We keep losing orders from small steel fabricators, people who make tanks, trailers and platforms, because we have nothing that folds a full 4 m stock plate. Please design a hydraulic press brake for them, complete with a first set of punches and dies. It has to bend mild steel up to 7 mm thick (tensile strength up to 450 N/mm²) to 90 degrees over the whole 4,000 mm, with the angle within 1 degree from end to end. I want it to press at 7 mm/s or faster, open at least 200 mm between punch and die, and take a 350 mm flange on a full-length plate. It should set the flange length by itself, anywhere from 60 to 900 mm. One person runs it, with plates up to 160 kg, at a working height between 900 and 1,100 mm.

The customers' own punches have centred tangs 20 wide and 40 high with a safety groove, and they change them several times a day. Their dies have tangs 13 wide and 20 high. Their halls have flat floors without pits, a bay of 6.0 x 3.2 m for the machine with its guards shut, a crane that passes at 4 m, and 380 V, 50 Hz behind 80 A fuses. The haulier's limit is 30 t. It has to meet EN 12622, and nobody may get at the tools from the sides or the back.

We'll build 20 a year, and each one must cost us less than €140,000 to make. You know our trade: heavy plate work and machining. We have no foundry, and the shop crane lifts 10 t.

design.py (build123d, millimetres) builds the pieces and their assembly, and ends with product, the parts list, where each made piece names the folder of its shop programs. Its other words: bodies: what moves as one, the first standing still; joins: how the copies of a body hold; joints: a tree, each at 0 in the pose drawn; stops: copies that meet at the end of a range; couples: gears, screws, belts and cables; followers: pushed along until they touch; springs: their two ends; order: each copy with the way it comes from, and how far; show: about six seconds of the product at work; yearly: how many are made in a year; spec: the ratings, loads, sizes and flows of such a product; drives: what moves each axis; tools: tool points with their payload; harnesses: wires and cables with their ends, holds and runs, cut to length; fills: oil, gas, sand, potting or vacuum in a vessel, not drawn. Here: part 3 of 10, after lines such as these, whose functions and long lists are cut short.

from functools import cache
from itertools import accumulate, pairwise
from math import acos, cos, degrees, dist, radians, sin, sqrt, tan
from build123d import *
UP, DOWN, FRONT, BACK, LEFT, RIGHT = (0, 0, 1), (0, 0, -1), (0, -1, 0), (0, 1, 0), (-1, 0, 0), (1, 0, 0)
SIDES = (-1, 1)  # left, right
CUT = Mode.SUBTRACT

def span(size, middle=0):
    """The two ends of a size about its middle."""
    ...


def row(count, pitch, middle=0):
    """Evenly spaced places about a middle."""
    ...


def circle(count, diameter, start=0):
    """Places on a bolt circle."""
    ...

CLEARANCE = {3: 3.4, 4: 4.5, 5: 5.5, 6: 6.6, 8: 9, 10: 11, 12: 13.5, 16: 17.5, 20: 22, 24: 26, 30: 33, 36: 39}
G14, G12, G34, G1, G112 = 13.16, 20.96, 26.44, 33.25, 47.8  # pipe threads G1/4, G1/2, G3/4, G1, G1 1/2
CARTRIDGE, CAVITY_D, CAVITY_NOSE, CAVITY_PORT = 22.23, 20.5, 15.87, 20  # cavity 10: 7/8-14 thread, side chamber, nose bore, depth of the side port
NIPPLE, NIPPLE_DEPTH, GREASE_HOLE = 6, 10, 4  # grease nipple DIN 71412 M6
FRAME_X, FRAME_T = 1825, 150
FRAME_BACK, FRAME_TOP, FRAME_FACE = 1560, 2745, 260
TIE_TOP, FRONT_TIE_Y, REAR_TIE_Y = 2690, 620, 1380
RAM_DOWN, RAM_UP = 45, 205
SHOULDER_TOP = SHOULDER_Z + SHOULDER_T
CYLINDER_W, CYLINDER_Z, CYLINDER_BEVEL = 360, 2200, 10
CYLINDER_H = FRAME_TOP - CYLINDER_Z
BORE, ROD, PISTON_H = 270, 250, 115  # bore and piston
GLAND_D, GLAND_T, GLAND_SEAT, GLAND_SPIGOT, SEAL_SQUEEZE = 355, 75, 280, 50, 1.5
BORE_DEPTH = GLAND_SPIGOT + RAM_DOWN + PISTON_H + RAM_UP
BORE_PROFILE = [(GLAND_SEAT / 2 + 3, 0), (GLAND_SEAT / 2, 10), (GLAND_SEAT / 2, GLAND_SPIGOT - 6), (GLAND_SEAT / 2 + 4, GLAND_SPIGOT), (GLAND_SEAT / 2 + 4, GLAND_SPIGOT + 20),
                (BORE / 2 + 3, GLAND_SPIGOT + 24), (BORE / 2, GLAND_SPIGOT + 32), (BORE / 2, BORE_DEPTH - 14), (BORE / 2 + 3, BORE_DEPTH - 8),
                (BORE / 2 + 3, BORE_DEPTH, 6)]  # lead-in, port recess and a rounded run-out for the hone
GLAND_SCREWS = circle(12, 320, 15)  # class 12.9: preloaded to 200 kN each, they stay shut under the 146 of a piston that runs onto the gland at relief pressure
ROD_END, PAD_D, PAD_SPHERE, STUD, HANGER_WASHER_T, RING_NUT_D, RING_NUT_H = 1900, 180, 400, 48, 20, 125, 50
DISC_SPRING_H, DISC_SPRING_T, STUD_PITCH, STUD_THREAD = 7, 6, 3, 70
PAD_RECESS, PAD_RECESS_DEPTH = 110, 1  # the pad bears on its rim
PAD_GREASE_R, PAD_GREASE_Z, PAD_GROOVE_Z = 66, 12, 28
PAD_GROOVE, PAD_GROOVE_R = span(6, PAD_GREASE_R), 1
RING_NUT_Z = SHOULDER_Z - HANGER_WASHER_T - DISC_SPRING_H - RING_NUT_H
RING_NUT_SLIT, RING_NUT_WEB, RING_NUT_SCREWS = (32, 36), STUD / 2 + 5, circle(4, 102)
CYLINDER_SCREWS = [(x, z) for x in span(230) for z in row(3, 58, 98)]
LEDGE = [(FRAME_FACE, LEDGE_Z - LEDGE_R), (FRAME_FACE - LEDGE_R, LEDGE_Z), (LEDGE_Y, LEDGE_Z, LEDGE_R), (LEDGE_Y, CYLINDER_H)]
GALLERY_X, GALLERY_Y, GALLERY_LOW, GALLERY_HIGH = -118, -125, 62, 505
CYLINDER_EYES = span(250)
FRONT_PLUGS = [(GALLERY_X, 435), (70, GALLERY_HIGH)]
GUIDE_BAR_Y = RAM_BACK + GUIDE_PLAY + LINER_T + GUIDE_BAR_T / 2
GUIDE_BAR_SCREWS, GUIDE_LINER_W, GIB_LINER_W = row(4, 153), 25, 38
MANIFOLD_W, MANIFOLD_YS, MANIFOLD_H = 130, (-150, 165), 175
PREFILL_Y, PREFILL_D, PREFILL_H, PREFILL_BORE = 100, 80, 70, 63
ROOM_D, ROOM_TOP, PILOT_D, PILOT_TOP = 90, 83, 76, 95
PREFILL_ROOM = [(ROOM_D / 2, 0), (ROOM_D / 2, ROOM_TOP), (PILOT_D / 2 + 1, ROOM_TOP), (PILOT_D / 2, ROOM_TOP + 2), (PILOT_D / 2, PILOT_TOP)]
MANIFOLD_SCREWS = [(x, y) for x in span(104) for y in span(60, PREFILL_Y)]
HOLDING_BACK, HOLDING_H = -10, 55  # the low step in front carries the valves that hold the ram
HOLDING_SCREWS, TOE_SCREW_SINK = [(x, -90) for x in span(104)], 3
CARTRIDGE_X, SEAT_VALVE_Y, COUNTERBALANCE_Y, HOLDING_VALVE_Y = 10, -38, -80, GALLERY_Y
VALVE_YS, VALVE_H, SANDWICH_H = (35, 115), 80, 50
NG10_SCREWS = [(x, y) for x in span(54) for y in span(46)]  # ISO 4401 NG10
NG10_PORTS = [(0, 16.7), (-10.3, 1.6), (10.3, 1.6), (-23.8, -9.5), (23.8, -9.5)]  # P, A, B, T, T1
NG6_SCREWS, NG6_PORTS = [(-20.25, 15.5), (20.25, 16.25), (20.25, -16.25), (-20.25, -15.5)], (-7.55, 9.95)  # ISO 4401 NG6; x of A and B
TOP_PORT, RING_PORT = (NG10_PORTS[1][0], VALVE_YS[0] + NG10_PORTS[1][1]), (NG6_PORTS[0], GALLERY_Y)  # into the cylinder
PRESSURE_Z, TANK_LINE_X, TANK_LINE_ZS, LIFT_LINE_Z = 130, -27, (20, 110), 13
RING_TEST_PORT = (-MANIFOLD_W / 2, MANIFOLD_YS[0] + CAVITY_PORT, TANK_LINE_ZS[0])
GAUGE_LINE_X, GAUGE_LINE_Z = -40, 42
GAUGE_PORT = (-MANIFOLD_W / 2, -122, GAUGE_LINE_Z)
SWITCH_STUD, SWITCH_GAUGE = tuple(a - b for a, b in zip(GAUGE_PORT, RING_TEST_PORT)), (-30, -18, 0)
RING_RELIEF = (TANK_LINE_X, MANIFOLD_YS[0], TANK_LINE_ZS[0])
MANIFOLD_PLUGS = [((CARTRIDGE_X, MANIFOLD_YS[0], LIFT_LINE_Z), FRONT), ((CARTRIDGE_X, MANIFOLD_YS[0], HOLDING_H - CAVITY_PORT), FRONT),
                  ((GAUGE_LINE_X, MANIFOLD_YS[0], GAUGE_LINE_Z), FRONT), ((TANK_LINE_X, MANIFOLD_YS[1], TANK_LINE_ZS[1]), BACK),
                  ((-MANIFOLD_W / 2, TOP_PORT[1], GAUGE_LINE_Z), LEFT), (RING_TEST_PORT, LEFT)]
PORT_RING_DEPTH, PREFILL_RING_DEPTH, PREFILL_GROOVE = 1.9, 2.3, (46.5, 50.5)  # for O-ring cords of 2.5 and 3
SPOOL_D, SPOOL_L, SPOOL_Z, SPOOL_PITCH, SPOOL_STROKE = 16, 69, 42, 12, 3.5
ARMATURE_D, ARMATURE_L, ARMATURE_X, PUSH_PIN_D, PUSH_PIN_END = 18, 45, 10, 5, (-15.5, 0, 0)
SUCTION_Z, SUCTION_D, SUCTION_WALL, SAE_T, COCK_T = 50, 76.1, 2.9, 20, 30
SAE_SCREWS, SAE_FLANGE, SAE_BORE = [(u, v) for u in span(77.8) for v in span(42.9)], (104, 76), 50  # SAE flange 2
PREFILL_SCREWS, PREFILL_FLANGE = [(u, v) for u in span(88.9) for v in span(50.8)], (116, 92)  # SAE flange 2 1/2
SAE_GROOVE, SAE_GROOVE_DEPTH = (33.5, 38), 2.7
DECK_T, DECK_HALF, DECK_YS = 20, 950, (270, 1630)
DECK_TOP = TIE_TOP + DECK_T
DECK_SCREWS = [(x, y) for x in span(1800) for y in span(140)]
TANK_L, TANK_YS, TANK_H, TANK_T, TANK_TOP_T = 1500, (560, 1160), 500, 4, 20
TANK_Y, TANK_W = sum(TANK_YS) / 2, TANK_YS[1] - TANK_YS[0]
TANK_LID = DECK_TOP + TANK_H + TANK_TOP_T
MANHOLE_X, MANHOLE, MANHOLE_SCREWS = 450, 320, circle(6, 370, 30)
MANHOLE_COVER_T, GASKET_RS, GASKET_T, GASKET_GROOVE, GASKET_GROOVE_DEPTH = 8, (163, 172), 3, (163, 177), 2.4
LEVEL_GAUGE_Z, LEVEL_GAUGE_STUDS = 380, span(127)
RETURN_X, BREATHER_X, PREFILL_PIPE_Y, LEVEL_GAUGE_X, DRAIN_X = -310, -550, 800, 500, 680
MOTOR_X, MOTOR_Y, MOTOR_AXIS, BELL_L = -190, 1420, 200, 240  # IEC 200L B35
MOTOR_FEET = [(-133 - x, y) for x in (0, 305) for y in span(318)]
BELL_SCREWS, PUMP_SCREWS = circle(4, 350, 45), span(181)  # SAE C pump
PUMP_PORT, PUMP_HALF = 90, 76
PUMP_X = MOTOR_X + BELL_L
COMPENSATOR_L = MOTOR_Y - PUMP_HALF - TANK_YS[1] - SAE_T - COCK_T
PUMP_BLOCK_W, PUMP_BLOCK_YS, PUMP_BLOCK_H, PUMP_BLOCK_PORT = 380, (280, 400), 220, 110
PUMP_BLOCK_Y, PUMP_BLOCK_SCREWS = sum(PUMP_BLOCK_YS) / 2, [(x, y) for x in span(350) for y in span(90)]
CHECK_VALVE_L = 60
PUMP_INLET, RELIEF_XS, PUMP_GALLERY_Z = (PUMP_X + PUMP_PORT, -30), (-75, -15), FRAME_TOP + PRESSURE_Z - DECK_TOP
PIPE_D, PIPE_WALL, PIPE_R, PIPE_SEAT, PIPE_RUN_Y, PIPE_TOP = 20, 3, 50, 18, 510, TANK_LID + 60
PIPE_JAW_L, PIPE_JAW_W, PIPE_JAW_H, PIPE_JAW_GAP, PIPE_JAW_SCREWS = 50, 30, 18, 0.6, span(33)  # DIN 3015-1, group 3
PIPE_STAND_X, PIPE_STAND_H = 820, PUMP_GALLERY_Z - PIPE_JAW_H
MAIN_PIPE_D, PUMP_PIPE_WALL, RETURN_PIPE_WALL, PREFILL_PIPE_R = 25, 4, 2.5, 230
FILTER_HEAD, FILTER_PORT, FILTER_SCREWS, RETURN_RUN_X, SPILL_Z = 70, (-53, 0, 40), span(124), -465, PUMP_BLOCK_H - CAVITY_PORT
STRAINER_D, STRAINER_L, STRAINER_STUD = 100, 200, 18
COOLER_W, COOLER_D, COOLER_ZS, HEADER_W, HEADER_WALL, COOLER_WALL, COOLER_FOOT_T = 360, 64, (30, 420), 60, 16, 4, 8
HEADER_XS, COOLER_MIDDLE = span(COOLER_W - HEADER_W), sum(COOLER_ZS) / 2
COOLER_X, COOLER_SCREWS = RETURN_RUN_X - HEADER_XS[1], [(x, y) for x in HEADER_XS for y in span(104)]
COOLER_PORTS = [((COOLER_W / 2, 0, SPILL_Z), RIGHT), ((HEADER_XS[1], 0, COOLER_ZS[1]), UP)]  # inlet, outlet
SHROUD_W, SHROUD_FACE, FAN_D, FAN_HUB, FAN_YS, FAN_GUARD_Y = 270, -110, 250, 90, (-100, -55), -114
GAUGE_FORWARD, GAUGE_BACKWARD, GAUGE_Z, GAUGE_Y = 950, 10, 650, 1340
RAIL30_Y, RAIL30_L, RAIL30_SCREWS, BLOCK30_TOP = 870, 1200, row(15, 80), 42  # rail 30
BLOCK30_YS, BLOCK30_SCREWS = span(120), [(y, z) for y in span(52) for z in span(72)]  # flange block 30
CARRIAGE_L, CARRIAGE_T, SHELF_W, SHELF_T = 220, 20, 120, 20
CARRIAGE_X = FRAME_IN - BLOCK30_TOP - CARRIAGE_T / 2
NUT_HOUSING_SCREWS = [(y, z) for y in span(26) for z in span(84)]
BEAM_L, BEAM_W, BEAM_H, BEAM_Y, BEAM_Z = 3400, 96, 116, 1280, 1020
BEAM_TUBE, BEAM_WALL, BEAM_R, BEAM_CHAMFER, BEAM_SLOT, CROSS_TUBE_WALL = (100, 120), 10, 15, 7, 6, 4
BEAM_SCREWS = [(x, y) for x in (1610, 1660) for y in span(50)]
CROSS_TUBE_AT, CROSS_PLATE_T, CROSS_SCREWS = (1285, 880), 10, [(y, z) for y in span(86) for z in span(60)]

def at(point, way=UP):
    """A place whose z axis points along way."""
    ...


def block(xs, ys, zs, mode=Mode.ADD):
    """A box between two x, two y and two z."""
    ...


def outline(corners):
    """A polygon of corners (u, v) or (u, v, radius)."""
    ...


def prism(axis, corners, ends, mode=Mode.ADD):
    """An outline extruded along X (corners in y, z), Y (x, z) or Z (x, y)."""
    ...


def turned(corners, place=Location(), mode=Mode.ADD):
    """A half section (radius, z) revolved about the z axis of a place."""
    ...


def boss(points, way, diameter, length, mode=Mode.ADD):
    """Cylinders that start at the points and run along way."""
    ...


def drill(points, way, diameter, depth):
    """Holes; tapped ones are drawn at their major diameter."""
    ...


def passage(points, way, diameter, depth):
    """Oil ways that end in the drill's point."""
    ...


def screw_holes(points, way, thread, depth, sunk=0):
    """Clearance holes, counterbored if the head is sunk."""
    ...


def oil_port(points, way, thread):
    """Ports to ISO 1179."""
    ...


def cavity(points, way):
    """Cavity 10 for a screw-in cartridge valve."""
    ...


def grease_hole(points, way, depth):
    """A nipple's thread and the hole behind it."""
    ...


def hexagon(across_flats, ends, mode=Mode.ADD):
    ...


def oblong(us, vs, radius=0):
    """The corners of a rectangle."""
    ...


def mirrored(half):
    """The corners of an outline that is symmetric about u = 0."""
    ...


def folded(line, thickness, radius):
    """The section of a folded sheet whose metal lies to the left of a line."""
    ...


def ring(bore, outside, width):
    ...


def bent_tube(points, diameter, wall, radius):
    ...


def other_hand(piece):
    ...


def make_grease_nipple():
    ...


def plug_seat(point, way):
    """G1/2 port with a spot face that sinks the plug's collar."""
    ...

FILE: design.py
def cylinder(side):
    """Square cylinder body; the origin is the middle of its open lower end."""
    half = CYLINDER_W / 2
    with BuildPart() as body:
        prism("Z", mirrored([(half - CYLINDER_BEVEL, -half), (half, CYLINDER_BEVEL - half), (half, FRAME_FACE)]), (0, CYLINDER_H))
        turned([(0, 0), *BORE_PROFILE, (0, BORE_DEPTH)], mode=CUT)
        prism("X", [*LEDGE, (FRAME_FACE, CYLINDER_H)], span(CYLINDER_W), CUT)
        drill([(x, y, 0) for x, y in GLAND_SCREWS], UP, 20, 43)
        drill([(x, FRAME_FACE, z) for x, z in CYLINDER_SCREWS], FRONT, 36, 74)
        drill([(-side * half, y, CYLINDER_H / 2 + z) for y in span(2 * GUIDE_BAR_Y) for z in GUIDE_BAR_SCREWS], (side, 0, 0), 16, 27)
        drill([(x, y, CYLINDER_H) for x, y in MANIFOLD_SCREWS], DOWN, 12, 26)
        drill([(x, y, CYLINDER_H) for x, y in HOLDING_SCREWS], DOWN, 10, 34)
        drill([(x, 0, CYLINDER_H) for x in CYLINDER_EYES], DOWN, 16, 32)  # for eye bolts
        # upper chamber: seat of the prefill valve and pressure port
        drill([(0, PREFILL_Y, CYLINDER_H)], DOWN, PREFILL_D, PREFILL_H)
        drill([(0, PREFILL_Y, BORE_DEPTH)], UP, PREFILL_BORE, CYLINDER_H)
        drill([(*TOP_PORT, BORE_DEPTH)], UP, 12, CYLINDER_H)
        # gallery from the manifold down to the ring chamber; the front plugs close its bleed and test ports
        drill([(*RING_PORT, GALLERY_HIGH)], UP, 12, CYLINDER_H)
        drill([(side * half, GALLERY_Y, GALLERY_HIGH)], (-side, 0, 0), 15, half + 130)
        drill([(GALLERY_X, GALLERY_Y, GALLERY_LOW - 8)], UP, 16, CYLINDER_H)
        drill([(side * half, GALLERY_Y, GALLERY_LOW)], (-side, 0, 0), 12, half + (side > 0) * 128)
        drill([(x, GALLERY_Y, z) for x, z in FRONT_PLUGS], FRONT, 12, half)
        for x, z in FRONT_PLUGS:
            plug_seat((x, -half, z), BACK)
        plug_seat((side * half, GALLERY_Y, GALLERY_HIGH), (-side, 0, 0))
        plug_seat((GALLERY_X, GALLERY_Y, CYLINDER_H), DOWN)
        plug_seat((side * half, GALLERY_Y, GALLERY_LOW), (-side, 0, 0))
    return body.part


def make_left_cylinder():
    return cylinder(-1)


def make_right_cylinder():
    return cylinder(1)


PISTON_UNDER = CYLINDER_Z + GLAND_SPIGOT + RAM_DOWN - ROD_END  # the head's underside, above the rod's end
PISTON_BAND_ZS, PISTON_SEAL_Z, BAND_H, BAND_T = (PISTON_UNDER + 32, PISTON_UNDER + 76), PISTON_UNDER + 62, 25, 2.5
WIPER_Z, ROD_SEAL_Z, ROD_BAND_ZS, GLAND_RING_Z = 5 - GLAND_T, 22 - GLAND_T, (-25, 15), 22


def dome(rim_z):
    """Half section of the spherical face between rod and thrust pad, above a rim of PAD_D."""
    with BuildSketch(mode=Mode.PRIVATE) as half:
        with BuildLine():
            crown = (0, rim_z + PAD_SPHERE - sqrt(PAD_SPHERE**2 - (PAD_D / 2) ** 2))
            Polyline(crown, (0, rim_z), (PAD_D / 2, rim_z))
            RadiusArc(crown, (PAD_D / 2, rim_z), PAD_SPHERE)
        make_face()
    return half.sketch


@cache
def make_piston():
    """Piston, rod and M48 hanger stud in one; the origin is the rod's end."""
    rod, head, top, tip = ROD / 2, BORE / 2 - 0.3, PISTON_UNDER + PISTON_H, RING_NUT_Z - ROD_END
    with BuildPart() as piston:
        turned([(0, 0), (rod - 4, 0), (rod, 14), (rod, PISTON_UNDER - 6), (rod - 0.5, PISTON_UNDER - 4), (rod - 0.5, PISTON_UNDER, 1.6), (head - 0.5, PISTON_UNDER),
                (head, PISTON_UNDER + 2), (head, top - 3), (head - 3, top), (0, top)])
        revolve(Plane.XZ * dome(0), Axis.Z, mode=CUT)
        turned([(0, tip), (STUD / 2 - 3, tip), (STUD / 2, tip + 3), (STUD / 2, 20), (0, 20)])
        fillet(piston.edges().filter_by(GeomType.CIRCLE).filter_by(lambda edge: abs(edge.radius - STUD / 2) < 0.01).sort_by(Axis.Z)[-1], 3)
        for z in PISTON_BAND_ZS:
            turned(oblong((BORE / 2 - BAND_T, BORE / 2), (z, z + BAND_H)), mode=CUT)
        turned(oblong((BORE / 2 - 10, BORE / 2), (PISTON_SEAL_Z, PISTON_SEAL_Z + 8.1)), mode=CUT)
        drill([(0, 0, top)], DOWN, 24, 45)  # for an eye bolt
    return piston.part


@cache
def make_gland():
    bore, spigot = ROD / 2 + 0.3, GLAND_SEAT / 2 - 0.05
    with BuildPart() as gland:
        turned([(bore, 1 - GLAND_T), (bore + 1, -GLAND_T), (GLAND_D / 2 - 2, -GLAND_T), (GLAND_D / 2, 2 - GLAND_T), (GLAND_D / 2, 0), (spigot, 0), (spigot, GLAND_SPIGOT - 4),
                (spigot - 1.5, GLAND_SPIGOT), (bore + 1, GLAND_SPIGOT), (bore, GLAND_SPIGOT - 3)])
        for z, width, depth in ((WIPER_Z, 8, 6), (ROD_SEAL_Z, 15.2, 10), *[(z, BAND_H, BAND_T) for z in ROD_BAND_ZS]):
            turned(oblong((ROD / 2, ROD / 2 + depth), (z, z + width)), mode=CUT)
        turned(oblong((GLAND_SEAT / 2 - 4, GLAND_SEAT / 2), (GLAND_RING_Z, GLAND_RING_Z + 6.5)), mode=CUT)
        screw_holes([(x, y, 0) for x, y in GLAND_SCREWS], DOWN, 20, GLAND_T)
    return gland.part


@cache
def make_rod_seal():
    """U-ring; its lips look toward the oil."""
    rod, root = ROD / 2, ROD / 2 + 10
    with BuildPart() as seal:
        turned([(rod, 0), (root, 0), (root, 15), (root - 2.5, 15), (rod + 4.5, 6, 1), (rod + 1.5, 15), (rod - SEAL_SQUEEZE, 13), (rod - SEAL_SQUEEZE, 11), (rod, 5)])
    return seal.part


@cache
def make_wiper():
    """Its lip looks out along the rod."""
    rod, root = ROD / 2, ROD / 2 + 6
    with BuildPart() as wiper:
        turned([(rod - SEAL_SQUEEZE / 2, 0), (rod + 1, 0), (rod + 2.5, 3), (rod + 3, 0), (root, 0), (root, 8), (rod + 1, 8), (rod - SEAL_SQUEEZE / 2, 1.5)])
    return wiper.part


@cache
def make_piston_seal():
    """Double-acting, with an edge toward each chamber."""
    bore, root = BORE / 2, BORE / 2 - 10
    with BuildPart() as seal:
        turned([(r, 4 + z) for z, r in mirrored([(4, root), (4, bore - 1), (3, bore + SEAL_SQUEEZE), (1.5, bore + SEAL_SQUEEZE), (0, bore)])])
    return seal.part


@cache
def make_disc_spring():
    """Drawn as the ring nut has pressed it; it keeps rod, pad and shoulder together."""
    inner, outer, rise = (STUD + 3) / 2, RING_NUT_D / 2, DISC_SPRING_H - DISC_SPRING_T
    with BuildPart() as spring:
        turned([(inner, rise), (outer - 2, 0), (outer, 0), (outer, DISC_SPRING_T), (inner + 2, DISC_SPRING_H), (inner, DISC_SPRING_H)])
    return spring.part


@cache
def make_o_ring(bore, cord):
    with BuildPart() as seal:
        Torus((bore + cord) / 2, cord / 2)
    return seal.part


@cache
def make_thrust_pad():
    """Its spherical face lets the ram tilt under the rod."""
    rim, bore = ROD_END - SHOULDER_TOP, STUD / 2 + 1
    with BuildPart() as pad:
        with BuildSketch(Plane.XZ):
            add([outline([(0, 0), (PAD_D / 2 - 1, 0), (PAD_D / 2, 1), (PAD_D / 2, rim), (0, rim)]), dome(rim)])
            add(outline([(0, 0), (PAD_RECESS / 2, 0), (PAD_RECESS / 2 - 2, PAD_RECESS_DEPTH), (bore, PAD_RECESS_DEPTH), (bore, rim + 6), (bore + 6, rim + 12), (0, rim + 12)]), mode=CUT)
        revolve(axis=Axis.Z)
        # grease groove and its feed from the rear
        turned(oblong(PAD_GROOVE, (PAD_GROOVE_Z, 2 * rim), PAD_GROOVE_R), mode=CUT)
        grease_hole([(0, PAD_D / 2 - 1, PAD_GREASE_Z)], FRONT, PAD_D / 2 - PAD_GREASE_R + 1)
        drill([(0, PAD_D / 2, PAD_GREASE_Z)], FRONT, 14, 1)
        drill([(0, PAD_GREASE_R, PAD_GREASE_Z)], UP, GREASE_HOLE, rim)
    return pad.part


@cache
def make_hanger_washer():
    return ring(STUD + 1, RING_NUT_D + 5, HANGER_WASHER_T)


@cache
def make_ring_nut():
    """M48 x 3, with tommy holes, and a slit that four screws pinch to lock it."""
    with BuildPart() as nut:
        turned([(STUD / 2, 0), (RING_NUT_D / 2 - 2, 0), (RING_NUT_D / 2, 2), (RING_NUT_D / 2, RING_NUT_H), (STUD / 2, RING_NUT_H)])
        for x, y in circle(8, RING_NUT_D, 22.5):
            drill([(x, y, 22)], (-x, -y, 0), 12, 12)
        turned(oblong((RING_NUT_WEB, RING_NUT_D / 2), RING_NUT_SLIT), mode=CUT)
        screw_holes([(x, y, 0) for x, y in RING_NUT_SCREWS], UP, 8, RING_NUT_SLIT[0])
        drill([(x, y, 0) for x, y in RING_NUT_SCREWS], UP, 8, RING_NUT_H)
    return nut.part


# Valves
# Pressing: pipe, P, proportional valve, A, upper chamber, while the directional valve pilots the prefill valve shut. The ring chamber empties by holding valve,
# counterbalance valve, B and T into the prefill room.
# Fast approach: the seat valve bypasses the counterbalance valve, and the prefill valve floods the upper chamber from the tank.
# Return: P, B, backward through seat valve and holding valve, ring chamber; the upper chamber empties through the open prefill valve.
# Stop: the safety relay drops all three monitored valves. Two of them hold the ram; the third lets the prefill valve open, so a stuck spool can build no pressure.

@cache
def make_manifold():
    """Control block of one cylinder."""
    front, back = MANIFOLD_YS
    low, high = TANK_LINE_ZS
    side_port = HOLDING_H - CAVITY_PORT
    (p1, a1, b1, t1), (p2, a2, _, t2) = ([(x, y + v, MANIFOLD_H) for x, v in NG10_PORTS[:4]] for y in VALVE_YS)
    cartridges = [(CARTRIDGE_X, y, HOLDING_H) for y in (SEAT_VALVE_Y, COUNTERBALANCE_Y)]
    with BuildPart() as manifold:
        prism("X", [(front, 0), (back, 0), (back, MANIFOLD_H), (HOLDING_BACK, MANIFOLD_H), (HOLDING_BACK, HOLDING_H), (front, HOLDING_H)], span(MANIFOLD_W))
        screw_holes([(x, y, MANIFOLD_H) for x, y in MANIFOLD_SCREWS], DOWN, 12, MANIFOLD_H, 14)
        screw_holes([(x, y, HOLDING_H) for x, y in HOLDING_SCREWS], DOWN, 10, HOLDING_H, TOE_SCREW_SINK)
        drill([(x, y + v, MANIFOLD_H) for y in VALVE_YS for x, v in NG10_SCREWS], DOWN, 6, 15)
        drill([(x, HOLDING_VALVE_Y + y, HOLDING_H) for x, y in NG6_SCREWS], DOWN, 5, 12)
        drill([(x, back, SUCTION_Z + z) for x, z in PREFILL_SCREWS], FRONT, 12, 22)
        drill([(MANIFOLD_W / 2, VALVE_YS[0], PRESSURE_Z)], LEFT, 10, 20)  # for a swivel eye
        for point, way in MANIFOLD_PLUGS:
            oil_port([point], -Vector(way), G14)
        # prefill room, open to the tank; the pilot room lies over the valve's head
        turned([(0, 0), *PREFILL_ROOM, (0, PILOT_TOP)], Pos(Y=PREFILL_Y), CUT)
        drill([(0, back, SUCTION_Z)], FRONT, PREFILL_BORE, back - PREFILL_Y)
        # P to both valves
        oil_port([(0, back, PRESSURE_Z)], FRONT, G12)
        passage([(0, back, PRESSURE_Z)], FRONT, 12, back - p1[1] + 3)
        passage([p1, p2], DOWN, 10, MANIFOLD_H - PRESSURE_Z)
        # A to the upper chamber, and the pilot
        drill([a1], DOWN, 10, MANIFOLD_H)
        passage([a2], DOWN, 10, 8)
        drill([(a2[0] - 2.7, *a2[1:])], DOWN, 4, MANIFOLD_H - PILOT_TOP)
        # B to the noses of both cartridges
        passage([b1], DOWN, 10, MANIFOLD_H - LIFT_LINE_Z)
        passage([(CARTRIDGE_X, front, LIFT_LINE_Z)], BACK, 11, b1[1] - front + 2)
        cavity(cartridges, DOWN)
        drill(cartridges, DOWN, 10, HOLDING_H - LIFT_LINE_Z)
        # their side ports to the holding valve, and on to the ring chamber
        drill([(CARTRIDGE_X, front, side_port)], BACK, 8, SEAT_VALVE_Y - front)
        drill([(x, HOLDING_VALVE_Y, HOLDING_H) for x in NG6_PORTS], DOWN, 7.5, CAVITY_PORT)
        drill([(*RING_PORT, 0)], UP, 12, side_port)
        # the pressing pressure, from A to the gauge
        oil_port([GAUGE_PORT], RIGHT, G14)
        passage([GAUGE_PORT], RIGHT, 4, GAUGE_LINE_X - GAUGE_PORT[0])
        passage([(GAUGE_LINE_X, front, GAUGE_LINE_Z)], BACK, 5, a1[1] - front)
        passage([(GAUGE_PORT[0], a1[1], GAUGE_LINE_Z)], RIGHT, 6, a1[0] - GAUGE_PORT[0])
        # test port and relief valve of the ring chamber
        passage([RING_TEST_PORT], RIGHT, 6, RING_PORT[0] - RING_TEST_PORT[0])
        cavity([RING_RELIEF], BACK)
        # T of both valves and of the relief valve, into the prefill room
        passage([(TANK_LINE_X, back, high)], FRONT, 11, back - t1[1])
        passage([t2], DOWN, 10, MANIFOLD_H - high)
        passage([t1], DOWN, 10, MANIFOLD_H - low)
        passage([RING_RELIEF], BACK, 12, PREFILL_Y - front + 10)
        # seats of the O-rings
        drill([(*port, 0) for port in (TOP_PORT, RING_PORT)], UP, 18, PORT_RING_DEPTH)
        turned(oblong(PREFILL_GROOVE, (0, PREFILL_RING_DEPTH)), Pos(Y=PREFILL_Y), CUT)
    return manifold.part


def ng10_body(height, sunk):
    prism("X", oblong(span(70), (0, height), 3), span(100))
    screw_holes([(x, y, height) for x, y in NG10_SCREWS], DOWN, 6, height, sunk)
    drill([(x, y, 0) for x, y in NG10_PORTS], UP, 10, 15 if sunk else height)


@cache
def make_spool_valve():
    """Five chambers, T, A, P, B and T, round the spool's bore; a bridge joins the outer two."""
    chambers = row(5, SPOOL_PITCH)
    with BuildPart() as valve:
        ng10_body(VALVE_H, VALVE_H - 30)
        for s in SIDES:
            drill([(s * 50, 0, SPOOL_Z)], (-s, 0, 0), 26, 12)
            block(span(6, s * chambers[-1]), span(12), (SPOOL_Z, 72), CUT)
        block((chambers[0], chambers[-1]), span(12), (63, 72), CUT)
        drill([(-50, 0, SPOOL_Z)], RIGHT, SPOOL_D, 100)
        drill([(x - 3, 0, SPOOL_Z) for x in chambers], RIGHT, 30, 6)
        for x, (_, y) in zip(chambers, sorted(NG10_PORTS)):
            prism("X", [(y - 6, 10), (y + 6, 10), (7, SPOOL_Z - 9), (-7, SPOOL_Z - 9)], span(6, x), CUT)
    return valve.part


@cache
def make_spool():
    """Its inner lands cover A and B; toward -x it opens P to A and B to T."""
    with BuildPart() as spool:
        boss([(-SPOOL_L / 2, 0, 0)], RIGHT, 7, SPOOL_L)
        boss([(x - 3.5, 0, 0) for x in span(2 * SPOOL_PITCH)], RIGHT, SPOOL_D - 0.03, 7)
        boss([(x - 2, 0, 0) for x in span(SPOOL_L - 4)], RIGHT, SPOOL_D - 0.03, 4)
        drill([(SPOOL_L / 2, 0, 0)], LEFT, 4, 8)
    return spool.part


@cache
def make_directional_valve():
    with BuildPart() as valve:
        ng10_body(VALVE_H, VALVE_H - 30)
        for s in SIDES:
            drill([(s * 50, 0, SPOOL_Z)], (-s, 0, 0), 26, 12)
    return valve.part


@cache
def make_throttle_valve():
    with BuildPart() as valve:
        ng10_body(SANDWICH_H, 0)
        boss([(50, 0, SANDWICH_H / 2)], RIGHT, 30, 60)
    return valve.part


@cache
def make_solenoid():
    """Screws into the valve's end along -x."""
    with BuildPart() as solenoid:
        turned([(0, -12), (13, -12), (13, 0), (31, 0), (31, 72), (34, 72), (34, 98, 4), (18, 98), (18, 108, 3), (0, 108)], at((0, 0, 0), RIGHT))
        block((25, 75), span(32), (25, 66))
        boss([(75, 0, 52)], RIGHT, 18, 22)
    return solenoid.part


@cache
def make_proportional_solenoid():
    with BuildPart() as solenoid:
        add(make_solenoid())
        drill([(-12, 0, 0)], RIGHT, PUSH_PIN_D + 0.1, 20)
        drill([(ARMATURE_X - SPOOL_STROKE - 0.5, 0, 0)], RIGHT, ARMATURE_D + 0.1, ARMATURE_L + 2 * SPOOL_STROKE + 1)
    return solenoid.part


@cache
def make_armature():
    """Its pin is screwed into the spool."""
    with BuildPart() as armature:
        boss([PUSH_PIN_END], RIGHT, PUSH_PIN_D, 30)
        boss([PUSH_PIN_END], LEFT, 4, 6)
        boss([(ARMATURE_X, 0, 0)], RIGHT, ARMATURE_D, ARMATURE_L)
    return armature.part

@cache
def make_spool_sensor():
    with BuildPart() as sensor:
        turned([(0, -12), (13, -12), (13, 0), (20, 0), (20, 12), (28, 12), (28, 85, 3), (11, 85), (11, 115, 3), (0, 115)], at((0, 0, 0), LEFT))
        boss([(-105, 0, 0)], DOWN, 14, 26)
    return sensor.part


@cache
def make_spool_cap():
    with BuildPart() as cap:
        turned([(0, -12), (13, -12), (13, 0), (20, 0), (20, 8, 2), (0, 8)], at((0, 0, 0), LEFT))
    return cap.part


@cache
def make_seat_valve():
    with BuildPart() as valve:
        turned([(0, -30), (7.9, -30), (7.9, -14), (CARTRIDGE / 2, -14), (CARTRIDGE / 2, 0), (14, 0), (14, 45), (22, 45), (22, 92, 3), (0, 92)])  # cartridge 10
        prism("Y", oblong((-28, 30), (92, 124), 4), span(32))
        boss([(30, 0, 108)], RIGHT, 18, 30)
    return valve.part


def make_holding_valve(side):
    """Its solenoid stands at the outer end."""
    with BuildPart() as valve:
        block(span(60), span(46), (0, 42))
        boss([(30 * side, 0, 22)], (side, 0, 0), 40, 50)
        block((38 * side, 70 * side), (-48 * side, -15 * side), (8, 38))
        screw_holes([(x, y, 0) for x, y in NG6_SCREWS], UP, 5, 42)
        drill([(x, 0, 0) for x in NG6_PORTS], UP, 7.5, 20)
    return valve.part


@cache
def make_prefill_valve():
    """Sleeve, poppet, cage and the pilot cylinder that fits the manifold. Its spring lifts the poppet; it is drawn shut, as while pressing."""
    sleeve, head, seat, top = PREFILL_D / 2 - 0.02, PILOT_D / 2 - 0.02, PREFILL_BORE / 2, PREFILL_H + PILOT_TOP
    poppet, cup = PREFILL_H + 6, PREFILL_H + 45
    with BuildPart() as valve:
        turned([(seat, 0), (sleeve - 1, 0), (sleeve, 3), (sleeve, PREFILL_H), (seat + 1.5, PREFILL_H), (seat + 1.5, poppet), (10, poppet), (10, cup), (head, cup), (head, top - 2),
                (head - 1, top), (head - 3, top), (head - 3, top - 16), (0, top - 16), (0, PREFILL_H - 4), (seat, PREFILL_H - 4)])
        boss([(x, y, PREFILL_H) for x, y in circle(8, PILOT_D - 5, 22.5)], UP, 4.5, cup - PREFILL_H)
    return valve.part


def make_pressure_switch():
    """With a gauge port in its foot; its own G1/4 swivel stud points to +x."""
    with BuildPart() as switch:
        boss([SWITCH_STUD], RIGHT, G14, 12)
        boss([SWITCH_STUD], LEFT, 19, 6)
        prism("Y", oblong((-62, -6), (-18, 110), 4), (-18, 45))
        drill([SWITCH_GAUGE], BACK, G14, 13)
    return switch.part


def make_pressure_gauge():
    with BuildPart() as gauge:
        turned([(0, -12), (G14 / 2, -12), (G14 / 2, 0), (8, 0), (8, 36), (33, 36), (33, 64), (29, 64), (29, 60), (0, 60)])
        prism("Z", [(-20, -19), (8, 5), (5, 8)], (60, 61.5))
    return gauge.part


# Power pack

def make_deck():
    with BuildPart() as deck:
        prism("Z", oblong(span(2 * DECK_HALF), DECK_YS, 30), (0, DECK_T))
        screw_holes([(x, y + v, 0) for y in (FRONT_TIE_Y, REAR_TIE_Y) for x, v in DECK_SCREWS], UP, 10, DECK_T)
        drill([(MOTOR_X + x, MOTOR_Y + y, 0) for x, y in MOTOR_FEET], UP, 16, DECK_T)
        drill([(x, PUMP_BLOCK_Y + y, 0) for x, y in PUMP_BLOCK_SCREWS], UP, 12, DECK_T)
        drill([(COOLER_X + x, PUMP_BLOCK_Y + y, 0) for x, y in COOLER_SCREWS], UP, 10, DECK_T)
        drill([(x, y, 0) for x in span(2 * DECK_HALF - 120) for y in (DECK_YS[0] + 60, DECK_YS[1] - 60)], UP, 40, DECK_T)  # for slings
        prism("Z", oblong(span(80, MOTOR_X), span(220, MOTOR_Y), 20), (0, DECK_T), CUT)  # clears the rims of motor and bell housing
    return deck.part


def make_tank_shell():
    front, back = span(TANK_W)
    with BuildPart() as shell:
        prism("X", folded([(front, TANK_H), (front, 0), (back, 0), (back, TANK_H)], TANK_T, 6), span(TANK_L - 2 * TANK_T))
        drill([(PUMP_X + PUMP_PORT, back, MOTOR_AXIS)], FRONT, 54, TANK_T)
        drill([(LEVEL_GAUGE_X, back, LEVEL_GAUGE_Z + z) for z in LEVEL_GAUGE_STUDS], FRONT, 10.5, TANK_T)
        drill([(DRAIN_X, back, 35)], FRONT, 22, TANK_T)
    return shell.part


@cache
def make_tank_end():
    with BuildPart() as end:
        block(span(TANK_T), span(TANK_W), (0, TANK_H))
        drill([(-TANK_T / 2, PREFILL_PIPE_Y - TANK_Y, FRAME_TOP + SUCTION_Z - DECK_TOP)], RIGHT, PREFILL_BORE + 4, TANK_T)
    return end.part


def make_tank_baffle():
    half = TANK_W / 2 - TANK_T
    with BuildPart() as baffle:
        prism("X", mirrored([(half - 60, TANK_T), (half, 60), (half, 320)]), span(TANK_T))
    return baffle.part


def make_tank_top():
    """Its screw holes are blind, so that none leads past a seal."""
    with BuildPart() as top:
        prism("Z", oblong(span(TANK_L + 20), span(TANK_W + 20), 10), (0, TANK_TOP_T))
        drill([(MANHOLE_X, 0, 0)], UP, MANHOLE, TANK_TOP_T)
        drill([(MANHOLE_X + x, y, TANK_TOP_T) for x, y in MANHOLE_SCREWS], DOWN, 8, 14)
        drill([(RETURN_X, 0, 0)], UP, 91, TANK_TOP_T)
        drill([(RETURN_X, y, TANK_TOP_T) for y in FILTER_SCREWS], DOWN, 8, 14)
        drill([(BREATHER_X, 0, 0)], UP, G1, TANK_TOP_T)
    return top.part


def make_tank_cover():
    """It is screwed down metal to metal; its groove, inside the screws, squeezes the gasket by a fifth."""
    with BuildPart() as cover:
        boss([(0, 0, 0)], UP, MANHOLE + 85, MANHOLE_COVER_T)
        turned(oblong(GASKET_GROOVE, (0, GASKET_GROOVE_DEPTH)), mode=CUT)
        screw_holes([(x, y, 0) for x, y in MANHOLE_SCREWS], UP, 8, MANHOLE_COVER_T)
    return cover.part


def make_tank_gasket():
    return ring(2 * GASKET_RS[0], 2 * GASKET_RS[1], GASKET_T)


def make_drain_boss():
    return ring(G12, 40, 16)


def make_drain_cock():
    """Ball valve with a hose tail, drawn shut."""
    with BuildPart() as cock:
        turned([(0, -12), (G12 / 2, -12), (G12 / 2, 45), (8, 45), (8, 70), (0, 70)])
        hexagon(27, (0, 45))
        boss([(0, 0, 24)], BACK, 10, 26)
        prism("Y", oblong(span(56), span(14, 24), 5), (26, 32))
    return cock.part


def port_pad(size, screw_places, bore):
    """Weld pad, SAE flange port."""
    with BuildPart() as pad:
        prism("Z", oblong(*map(span, size), 12), (0, SAE_T))
        drill([(0, 0, 0)], UP, bore, SAE_T)
        drill([(x, y, 0) for x, y in screw_places], UP, 12, SAE_T)
    return pad.part


def tank_cock(size, screw_places, bore):
    """Full-bore gate valve between two SAE flanges, drawn open; shut, it keeps the oil in the tank while its line is opened."""
    bonnet = 1.5 * bore + 25
    with BuildPart() as cock:
        prism("Z", oblong(*map(span, size), 12), (0, COCK_T))
        prism("Z", oblong(span(bore + 14), (0, bonnet), 8), (3, COCK_T - 3))
        turned([(0, 0), (6, 0), (6, 30), (28, 30, 4), (28, 42, 4), (0, 42)], at((0, bonnet, COCK_T / 2), BACK))
        drill([(0, 0, 0)], UP, bore, COCK_T)
        screw_holes([(x, y, 0) for x, y in screw_places], UP, 12, COCK_T)
    return cock.part


@cache
def make_prefill_cock():
    return tank_cock(PREFILL_FLANGE, PREFILL_SCREWS, PREFILL_BORE)


def make_suction_cock():
    return tank_cock(SAE_FLANGE, SAE_SCREWS, SAE_BORE)


def make_compensator():
    """Rubber bellows between two flanges; it takes up the pump's offset and shaking."""
    neck, (low, high) = SAE_BORE / 2 + 5, span(30, COMPENSATOR_L / 2)
    with BuildPart() as bellows:
        turned([(0, 0), (neck, 0), (neck, low - 15), (neck + 4, low, 20), (neck + 4, high, 20), (neck, high + 15), (neck, COMPENSATOR_L), (0, COMPENSATOR_L)])
        for z in (0, COMPENSATOR_L - SAE_T):
            prism("Z", oblong(*map(span, SAE_FLANGE), 12), (z, z + SAE_T))
        drill([(0, 0, 0)], UP, SAE_BORE, COMPENSATOR_L)
        screw_holes([(x, y, 0) for x, y in SAE_SCREWS], UP, 12, COMPENSATOR_L)
    return bellows.part


@cache
def make_tank_port():
    return port_pad(PREFILL_FLANGE, PREFILL_SCREWS, PREFILL_BORE)


def make_suction_port():
    """Tapped for the strainer."""
    return port_pad(SAE_FLANGE, SAE_SCREWS, G112)


def make_suction_strainer():
    radius = STRAINER_D / 2
    with BuildPart() as strainer:
        turned([(0, -STRAINER_L), (radius, -STRAINER_L, 4), (radius, -16, 4), (G112 / 2, -16), (G112 / 2, STRAINER_STUD), (0, STRAINER_STUD)])
        hexagon(65, (-16, 0))
        drill([(0, 0, STRAINER_STUD)], DOWN, 41, 40)
        drill([(0, 0, -20)], DOWN, STRAINER_D - 6, STRAINER_L - 24)
        with Locations((0, 0, -8 - STRAINER_L / 2)), PolarLocations(radius, 24):
            Box(10, 6, STRAINER_L - 50, mode=CUT)
    return strainer.part


@cache
def make_pipe_flange():
    """Socket-weld flange, SAE flange 2 1/2; its face is z = 0."""
    with BuildPart() as flange:
        prism("Z", oblong(*map(span, PREFILL_FLANGE), 12), (0, SAE_T))
        drill([(0, 0, 0)], UP, PREFILL_BORE, SAE_T)
        drill([(0, 0, SAE_T / 2)], UP, SUCTION_D + 0.3, SAE_T)
        turned(oblong(SAE_GROOVE, (0, SAE_GROOVE_DEPTH)), mode=CUT)
        screw_holes([(x, y, 0) for x, y in PREFILL_SCREWS], UP, 12, SAE_T)
    return flange.part


def make_return_filter():
    with BuildPart() as body:
        turned([(0, -300), (45, -300), (45, 0), (74, 0), (74, 8), (50, 8), (50, FILTER_HEAD, 8), (0, FILTER_HEAD)])
        boss([FILTER_PORT], RIGHT, 42, 20)
        oil_port([FILTER_PORT], RIGHT, G34)
        drill([FILTER_PORT], RIGHT, 22, -FILTER_PORT[0])
        drill([(0, 0, FILTER_HEAD - 10)], DOWN, 40, FILTER_HEAD + 300)
        screw_holes([(0, y, 0) for y in FILTER_SCREWS], UP, 8, 8)
    return body.part


def make_breather():
    with BuildPart() as cap:
        turned([(0, -14), (G1 / 2, -14), (G1 / 2, 0), (22, 0), (22, 20), (40, 20), (40, 65, 10), (0, 65)])
        drill([(0, 0, -14)], UP, 24, 60)
        drill([(0, 0, 30)], UP, 72, 25)
        drill([(x, y, 20) for x, y in circle(6, 60)], UP, 10, 10)
    return cap.part


def make_level_gauge():
    """Its hollow studs carry their own seals."""
    with BuildPart() as gauge:
        prism("Y", oblong(span(36), span(165), 12), (0, 24))
        boss([(0, 0, z) for z in LEVEL_GAUGE_STUDS], FRONT, 10, 15)
    return gauge.part


def make_pump_motor():
    """30 kW, IEC 200L B35; the flange's seat is x = 0."""
    with BuildPart() as motor:
        turned([(28, 5), (150, 5), (150, 0), (200, 0), (200, -16), (140, -16), (140, -70), (170, -80), (170, -510), (192, -510), (192, -660, 50),
                (0, -660), (0, -60), (28, -60)], at((0, 0, 0), RIGHT))
        with Locations(*[Rot(X=a) * Pos(-295, 0, 180) for a in range(-105, 106, 15)]):
            Box(410, 6, 26)
        for s in SIDES:
            block((-475, -95), (s * 95, s * 190), (-MOTOR_AXIS, 25 - MOTOR_AXIS))
            block((-475, -95), (s * 95, s * 120), (-MOTOR_AXIS, -110))
        prism("Z", oblong((-330, -120), span(190), 15), (150, 270))
        drill([(x, y, -MOTOR_AXIS) for x, y in MOTOR_FEET], UP, 18.5, 25)
        drill([(0, y, z) for y, z in BELL_SCREWS], LEFT, 18.5, 16)
    return motor.part


def make_pump_motor_shaft():
    with BuildPart() as shaft:
        boss([(-59.9, 0, 0)], RIGHT, 55.9, 59.9)
        boss([(0, 0, 0)], RIGHT, 55, 110)
        block((10, 110), span(16), (20, 31.5))  # keyed shaft 55
    return shaft.part


def make_bell_housing():
    with BuildPart() as bell:
        turned([(150, 0), (200, 0), (200, 20), (158, 20), (115, BELL_L - 25), (115, BELL_L), (63.5, BELL_L), (63.5, BELL_L - 25), (103, BELL_L - 25),
                (146, 20), (150, 6)], at((0, 0, 0), RIGHT))
        drill([(0, y, z) for y, z in BELL_SCREWS], RIGHT, 16, 20)
        drill([(BELL_L, y, 0) for y in PUMP_SCREWS], LEFT, 16, 25)
    return bell.part


def make_pump_coupling():
    with BuildPart() as coupling:
        turned([(0, 55), (49, 55), (49, 100), (60, 100), (60, 165), (42, 165), (42, 222), (0, 222)], at((0, 0, 0), RIGHT))
        drill([(55, 0, 0)], RIGHT, 55, 55)
        block((55, 110), span(16), (0, 31.8), CUT)
        drill([(222, 0, 0)], LEFT, 31.75, 38)
        block((184, 222), span(7.94), (0, 19.6), CUT)
    return coupling.part


def make_pump():
    """Internal gear pump of 40 cm3; SAE C flange at x = 0."""
    with BuildPart() as pump:
        prism("X", mirrored([(45, -75, 20), (110, -18, 15), (110, 18, 15), (45, 75, 20)]), (0, 20))
        boss([(0, 0, 0)], LEFT, 127, 12.7)
        boss([(20, 0, 0)], RIGHT, 130, 20)
        prism("X", oblong(span(2 * PUMP_HALF - 12), span(2 * PUMP_HALF), 30), (38, 200))
        block(span(104, PUMP_PORT), (-PUMP_HALF, 0), span(80))
        drill([(-12.7, 0, 0)], RIGHT, 31.85, 60)
        screw_holes([(0, y, 0) for y in PUMP_SCREWS], RIGHT, 16, 20)
        drill([(PUMP_PORT, -PUMP_HALF, 0)], BACK, 48, 40)
        drill([(PUMP_PORT + x, -PUMP_HALF, z) for x, z in SAE_SCREWS], BACK, 12, 20)
        oil_port([(PUMP_PORT, 0, PUMP_HALF)], DOWN, G34)
        drill([(PUMP_PORT, 0, PUMP_HALF)], DOWN, 18, 45)
    return pump.part


def make_pump_shaft():
    with BuildPart() as shaft:
        boss([(-56, 0, 0)], RIGHT, 31.75, 103.2)
        block((-56, -20), span(7.94), (10, 19.3))
    return shaft.part


def make_pump_block():
    """The pump feeds the filter, and this the gallery to both cylinders; two relief valves spill from the gallery to the cooler."""
    front, back = (y - PUMP_BLOCK_Y for y in PUMP_BLOCK_YS)
    left, right = span(PUMP_BLOCK_W)
    inlet, spill = (*PUMP_INLET, PUMP_BLOCK_H), (left, 0, SPILL_Z)
    outlets, reliefs = [(s * PUMP_BLOCK_PORT, back, PUMP_GALLERY_Z) for s in SIDES], [(x, 0, PUMP_BLOCK_H) for x in RELIEF_XS]
    with BuildPart() as body:
        block((left, right), (front, back), (0, PUMP_BLOCK_H))
        screw_holes([(x, y, PUMP_BLOCK_H) for x, y in PUMP_BLOCK_SCREWS], DOWN, 12, PUMP_BLOCK_H, 14)
        drill([(30, 0, PUMP_BLOCK_H)], DOWN, 12, 24)  # for an eye bolt
        oil_port([inlet], DOWN, G34)
        passage([inlet], DOWN, 18, PUMP_BLOCK_H - PUMP_GALLERY_Z + 8)
        drill([(PUMP_INLET[0], front, PUMP_GALLERY_Z)], BACK, 14, PUMP_INLET[1] - front)
        oil_port([(PUMP_BLOCK_PORT, front, PUMP_GALLERY_Z)], BACK, G1)
        drill([(PUMP_BLOCK_PORT, front, PUMP_GALLERY_Z)], BACK, 16, -front)
        oil_port([(right, 0, PUMP_GALLERY_Z)], LEFT, G12)
        passage([(right, 0, PUMP_GALLERY_Z)], LEFT, 18, right + PUMP_BLOCK_PORT + 8)
        oil_port(outlets, FRONT, G12)
        drill(outlets, FRONT, 14, back)
        cavity(reliefs, DOWN)
        drill(reliefs, DOWN, 14, PUMP_BLOCK_H - PUMP_GALLERY_Z)
        oil_port([spill], RIGHT, G34)
        drill([spill], RIGHT, 20, RELIEF_XS[0] - left - 25)
        drill([spill], RIGHT, 10, RELIEF_XS[1] - left)
    return body.part


def make_check_valve():
    """Keeps the cylinders from driving the pump backward when the motor stops."""
    with BuildPart() as valve:
        boss([(0, 0, -12)], UP, G34, 12)
        hexagon(36, (0, CHECK_VALVE_L))
        drill([(0, 0, -12)], UP, 16, CHECK_VALVE_L)
        drill([(0, 0, CHECK_VALVE_L)], DOWN, G34, 16)
    return valve.part


@cache
def make_relief_valve(height):
    with BuildPart() as valve:
        turned([(0, -30), (7.9, -30), (7.9, -14), (CARTRIDGE / 2, -14), (CARTRIDGE / 2, 0), (12, 0), (12, height), (5, height), (5, height + 12), (0, height + 12)])  # cartridge 10
        hexagon(27, (0, 14))
    return valve.part


def make_pressure_filter():
    """Oil comes in by the ring in its face and leaves by the stud."""
    with BuildPart() as body:
        turned([(0, -17), (G1 / 2, -17), (G1 / 2, 0), (45, 0), (45, 40), (38, 40), (38, 150, 15), (0, 150)])
        hexagon(27, (150, 162))
        turned(oblong((23, 37), (0, 12)), mode=CUT)
        drill([(x, y, 6) for x, y in circle(6, 53)], UP, 12, 54)
        drill([(0, 0, 50)], UP, 66, 85)
        drill([(0, 0, -17)], UP, 18, 70)
    return body.part


def make_oil_cooler():
    """Two-pass core: the oil runs to the left through the lower tubes, and back through the upper. The fan's stator sits on the guard."""
    core, height, hub = COOLER_W - 2 * HEADER_W, COOLER_ZS[1] - COOLER_ZS[0], at((0, FAN_GUARD_Y, COOLER_MIDDLE), BACK)
    inside, tubes = COOLER_D - 2 * COOLER_WALL, [(0, 0, z) for z in row(12, 30, COOLER_MIDDLE)]
    with BuildPart() as cooler:
        block(span(COOLER_W), span(COOLER_D), COOLER_ZS)
        block(span(core), span(COOLER_D), span(height - 2 * COOLER_WALL, COOLER_MIDDLE), CUT)
        for s, x in zip(SIDES, HEADER_XS):
            prism("X", mirrored([(65, 0), (65, COOLER_FOOT_T), (COOLER_D / 2, COOLER_FOOT_T, 6), (COOLER_D / 2, COOLER_ZS[0])]), span(30, x))
            block((s * (core / 2 + COOLER_WALL), s * (COOLER_W / 2 - HEADER_WALL)), span(inside), span(height - 2 * HEADER_WALL, COOLER_MIDDLE), CUT)
        block(span(HEADER_W, HEADER_XS[1]), span(COOLER_D), span(COOLER_WALL, COOLER_MIDDLE))  # baffle
        with Locations(*[(x, 0, COOLER_MIDDLE) for x in row(11, 20)]):
            Box(1, COOLER_D, height)
        with Locations(*tubes):
            Box(core, COOLER_D, 10)
            Box(core + 2 * COOLER_WALL, inside, 6, mode=CUT)
        for point, way in COOLER_PORTS:
            oil_port([point], -Vector(way), G34)
        screw_holes([(x, y, 0) for x, y in COOLER_SCREWS], UP, 10, COOLER_FOOT_T)
        # shroud, guard and stator
        block(span(SHROUD_W), (SHROUD_FACE, -COOLER_D / 2), COOLER_ZS)
        block(span(SHROUD_W - 4), (SHROUD_FACE + 2, -COOLER_D / 2), span(height - 4, COOLER_MIDDLE), CUT)
        drill([(0, SHROUD_FACE, COOLER_MIDDLE)], BACK, FAN_D + 6, 2)
        for radius in row(9, 9, 90):
            turned(oblong(span(2, radius), (0, 2)), hub)
        with Locations(*[hub * Rot(Z=angle) * Pos(Z=2) for angle in (45, 135)]):
            Box(FAN_D + 60, 10, 4)
        turned([(0, -30), (35, -30, 4), (35, 0), (FAN_HUB / 2, 0), (FAN_HUB / 2, 12), (35, 12), (35, 40), (6, 40), (6, 46), (11, 46), (11, 50), (0, 50)], hub)
    return cooler.part


def make_cooler_fan():
    """External rotor with five blades; it draws the air through the core. Its axis is z, from the guard."""
    front, back = (y - FAN_GUARD_Y for y in FAN_YS)
    with BuildPart() as fan:
        with Locations((0, 0, (front + back) / 2)), PolarLocations((FAN_D + FAN_HUB) / 4 - 6, 5):
            Box((FAN_D - FAN_HUB) / 2 + 6, 56, 1.5, rotation=(35, 0, 0))
        turned([(0, front), (FAN_HUB / 2, front), (FAN_HUB / 2, back, 6), (0, back)])
        turned([(0, front), (35.4, front), (35.4, 40.1), (6.05, 40.1), (6.05, 45.9), (12, 45.9), (12, 51), (0, 51)], mode=CUT)
    return fan.part


# Centre lines of the pipes; the first two are turned over for the left side
OIL_PIPE = [(0, PUMP_BLOCK_YS[1] + PIPE_SEAT - PIPE_RUN_Y, 0), (0, 0, 0), (FRAME_X - PUMP_BLOCK_PORT, 0, 0), (FRAME_X - PUMP_BLOCK_PORT, MANIFOLD_YS[1] + PIPE_SEAT - PIPE_RUN_Y, 0)]
PREFILL_PIPE = [(0, MANIFOLD_YS[1] + SAE_T / 2 - PREFILL_PIPE_Y, 0), (0, 0, 0), (TANK_L / 2 + 1.5 * SAE_T + COCK_T - FRAME_X, 0, 0)]
PUMP_PIPE = [(0, PUMP_BLOCK_Y + PUMP_INLET[1], PUMP_BLOCK_H + CHECK_VALVE_L + PIPE_SEAT), (0, PUMP_BLOCK_Y + PUMP_INLET[1], PIPE_TOP - DECK_TOP),
             (0, MOTOR_Y, PIPE_TOP - DECK_TOP), (0, MOTOR_Y, MOTOR_AXIS + PUMP_HALF + PIPE_SEAT)]
RETURN_Z, COOLER_PIPE_XS = TANK_LID + FILTER_PORT[2] - DECK_TOP, (COOLER_X + COOLER_W / 2 + PIPE_SEAT, -PUMP_BLOCK_W / 2 - PIPE_SEAT)
RETURN_PIPE = [*[(RETURN_RUN_X, PUMP_BLOCK_Y, z) for z in (COOLER_ZS[1] + PIPE_SEAT, RETURN_Z)], *[(x, TANK_Y, RETURN_Z) for x in (RETURN_RUN_X, RETURN_X + FILTER_PORT[0] - PIPE_SEAT)]]


@cache
def make_oil_pipe():
    return bent_tube(OIL_PIPE, PIPE_D, PIPE_WALL, PIPE_R)


@cache
def make_pipe_stand():
    """Carries a pressure pipe near the middle of its run, so that it can't shake its fittings loose."""
    with BuildPart() as stand:
        block(span(PIPE_JAW_W), span(PIPE_JAW_L), (-PIPE_STAND_H, 0))
        drill([(0, y, 0) for y in PIPE_JAW_SCREWS], DOWN, 6, 20)
    return stand.part


@cache
def make_pipe_jaw():
    """Half of a pipe clamp; the pipe runs along x."""
    with BuildPart() as jaw:
        prism("Z", oblong(span(PIPE_JAW_W), span(PIPE_JAW_L), 4), (PIPE_JAW_GAP / 2, PIPE_JAW_H))
        drill([(-PIPE_JAW_W / 2, 0, 0)], RIGHT, PIPE_D, PIPE_JAW_W)
        screw_holes([(0, y, 0) for y in PIPE_JAW_SCREWS], UP, 6, PIPE_JAW_H)
    return jaw.part


def make_pump_pipe():
    return bent_tube(PUMP_PIPE, MAIN_PIPE_D, PUMP_PIPE_WALL, PIPE_R)


def make_cooler_pipe():
    return ring(MAIN_PIPE_D - 2 * RETURN_PIPE_WALL, MAIN_PIPE_D, COOLER_PIPE_XS[1] - COOLER_PIPE_XS[0])


def make_return_pipe():
    return bent_tube(RETURN_PIPE, MAIN_PIPE_D, RETURN_PIPE_WALL, PIPE_R)


@cache
def make_prefill_pipe():
    return bent_tube(PREFILL_PIPE, SUCTION_D, SUCTION_WALL, PREFILL_PIPE_R)


# Back gauge. Pieces on a frame's inner face have that face at x = 0 and stand toward -x.

@cache
def make_gauge_rail():
    with BuildPart() as rail:
        prism("Y", [(-x, z) for z, x in mirrored([(14, 0), (14, 8), (9.5, 12), (9.5, 16), (14, 20), (14, 26)])], span(RAIL30_L))
        drill([(0, y, 0) for y in RAIL30_SCREWS], LEFT, 9, 26)
        drill([(-26, y, 0) for y in RAIL30_SCREWS], RIGHT, 14, 12)
    return rail.part


@cache
def make_gauge_block():
    with BuildPart() as runner:
        block((-BLOCK30_TOP + 2, -6), span(98), span(60))
        block((-BLOCK30_TOP, -BLOCK30_TOP + 16), span(70), span(90))
        prism("Y", [(-x, z) for z, x in mirrored([(14.05, 0), (14.05, 8), (9.55, 12), (9.55, 16), (14.05, 20), (14.05, 26.05)])], span(98), CUT)
        drill([(-BLOCK30_TOP, y, z) for y, z in BLOCK30_SCREWS], RIGHT, 10, 16)
        add(Pos(-20, 42, 30) * make_grease_nipple())
    return runner.part


@cache
def make_right_carriage():
    front, back = span(CARRIAGE_L)
    top = BEAM_Z - BEAM_H / 2 - SHELF_T - GAUGE_Z
    with BuildPart() as plate:
        prism("X", [(front, -60), (back, -60), (back, 70), (front + BEAM_TUBE[0], top), (front, top)], span(CARRIAGE_T))
        screw_holes([(-CARRIAGE_T / 2, y + u, z) for y in BLOCK30_YS for u, z in BLOCK30_SCREWS], RIGHT, 10, CARRIAGE_T, 11)
        drill([(-CARRIAGE_T / 2, y, z) for y, z in NUT_HOUSING_SCREWS], RIGHT, 8, CARRIAGE_T)
        drill([(-CARRIAGE_T / 2, CROSS_TUBE_AT[0] + y - GAUGE_Y, CROSS_TUBE_AT[1] + z - GAUGE_Z) for y, z in CROSS_SCREWS], RIGHT, 8, CARRIAGE_T)
    return plate.part


def make_left_carriage():
    return other_hand(make_right_carriage())


@cache
def make_beam_shelf():
    """Its slots take up the span between the frames."""
    edge = CARRIAGE_X + CARRIAGE_T / 2
    with BuildPart() as shelf:
        block((-SHELF_W, 0), span(BEAM_TUBE[0]), (-SHELF_T, 0))
        with BuildSketch():
            with Locations(*[(x - edge, y) for x, y in BEAM_SCREWS]):
                SlotCenterToCenter(BEAM_SLOT, CLEARANCE[8])
        extrude(amount=-SHELF_T, mode=CUT)
    return shelf.part
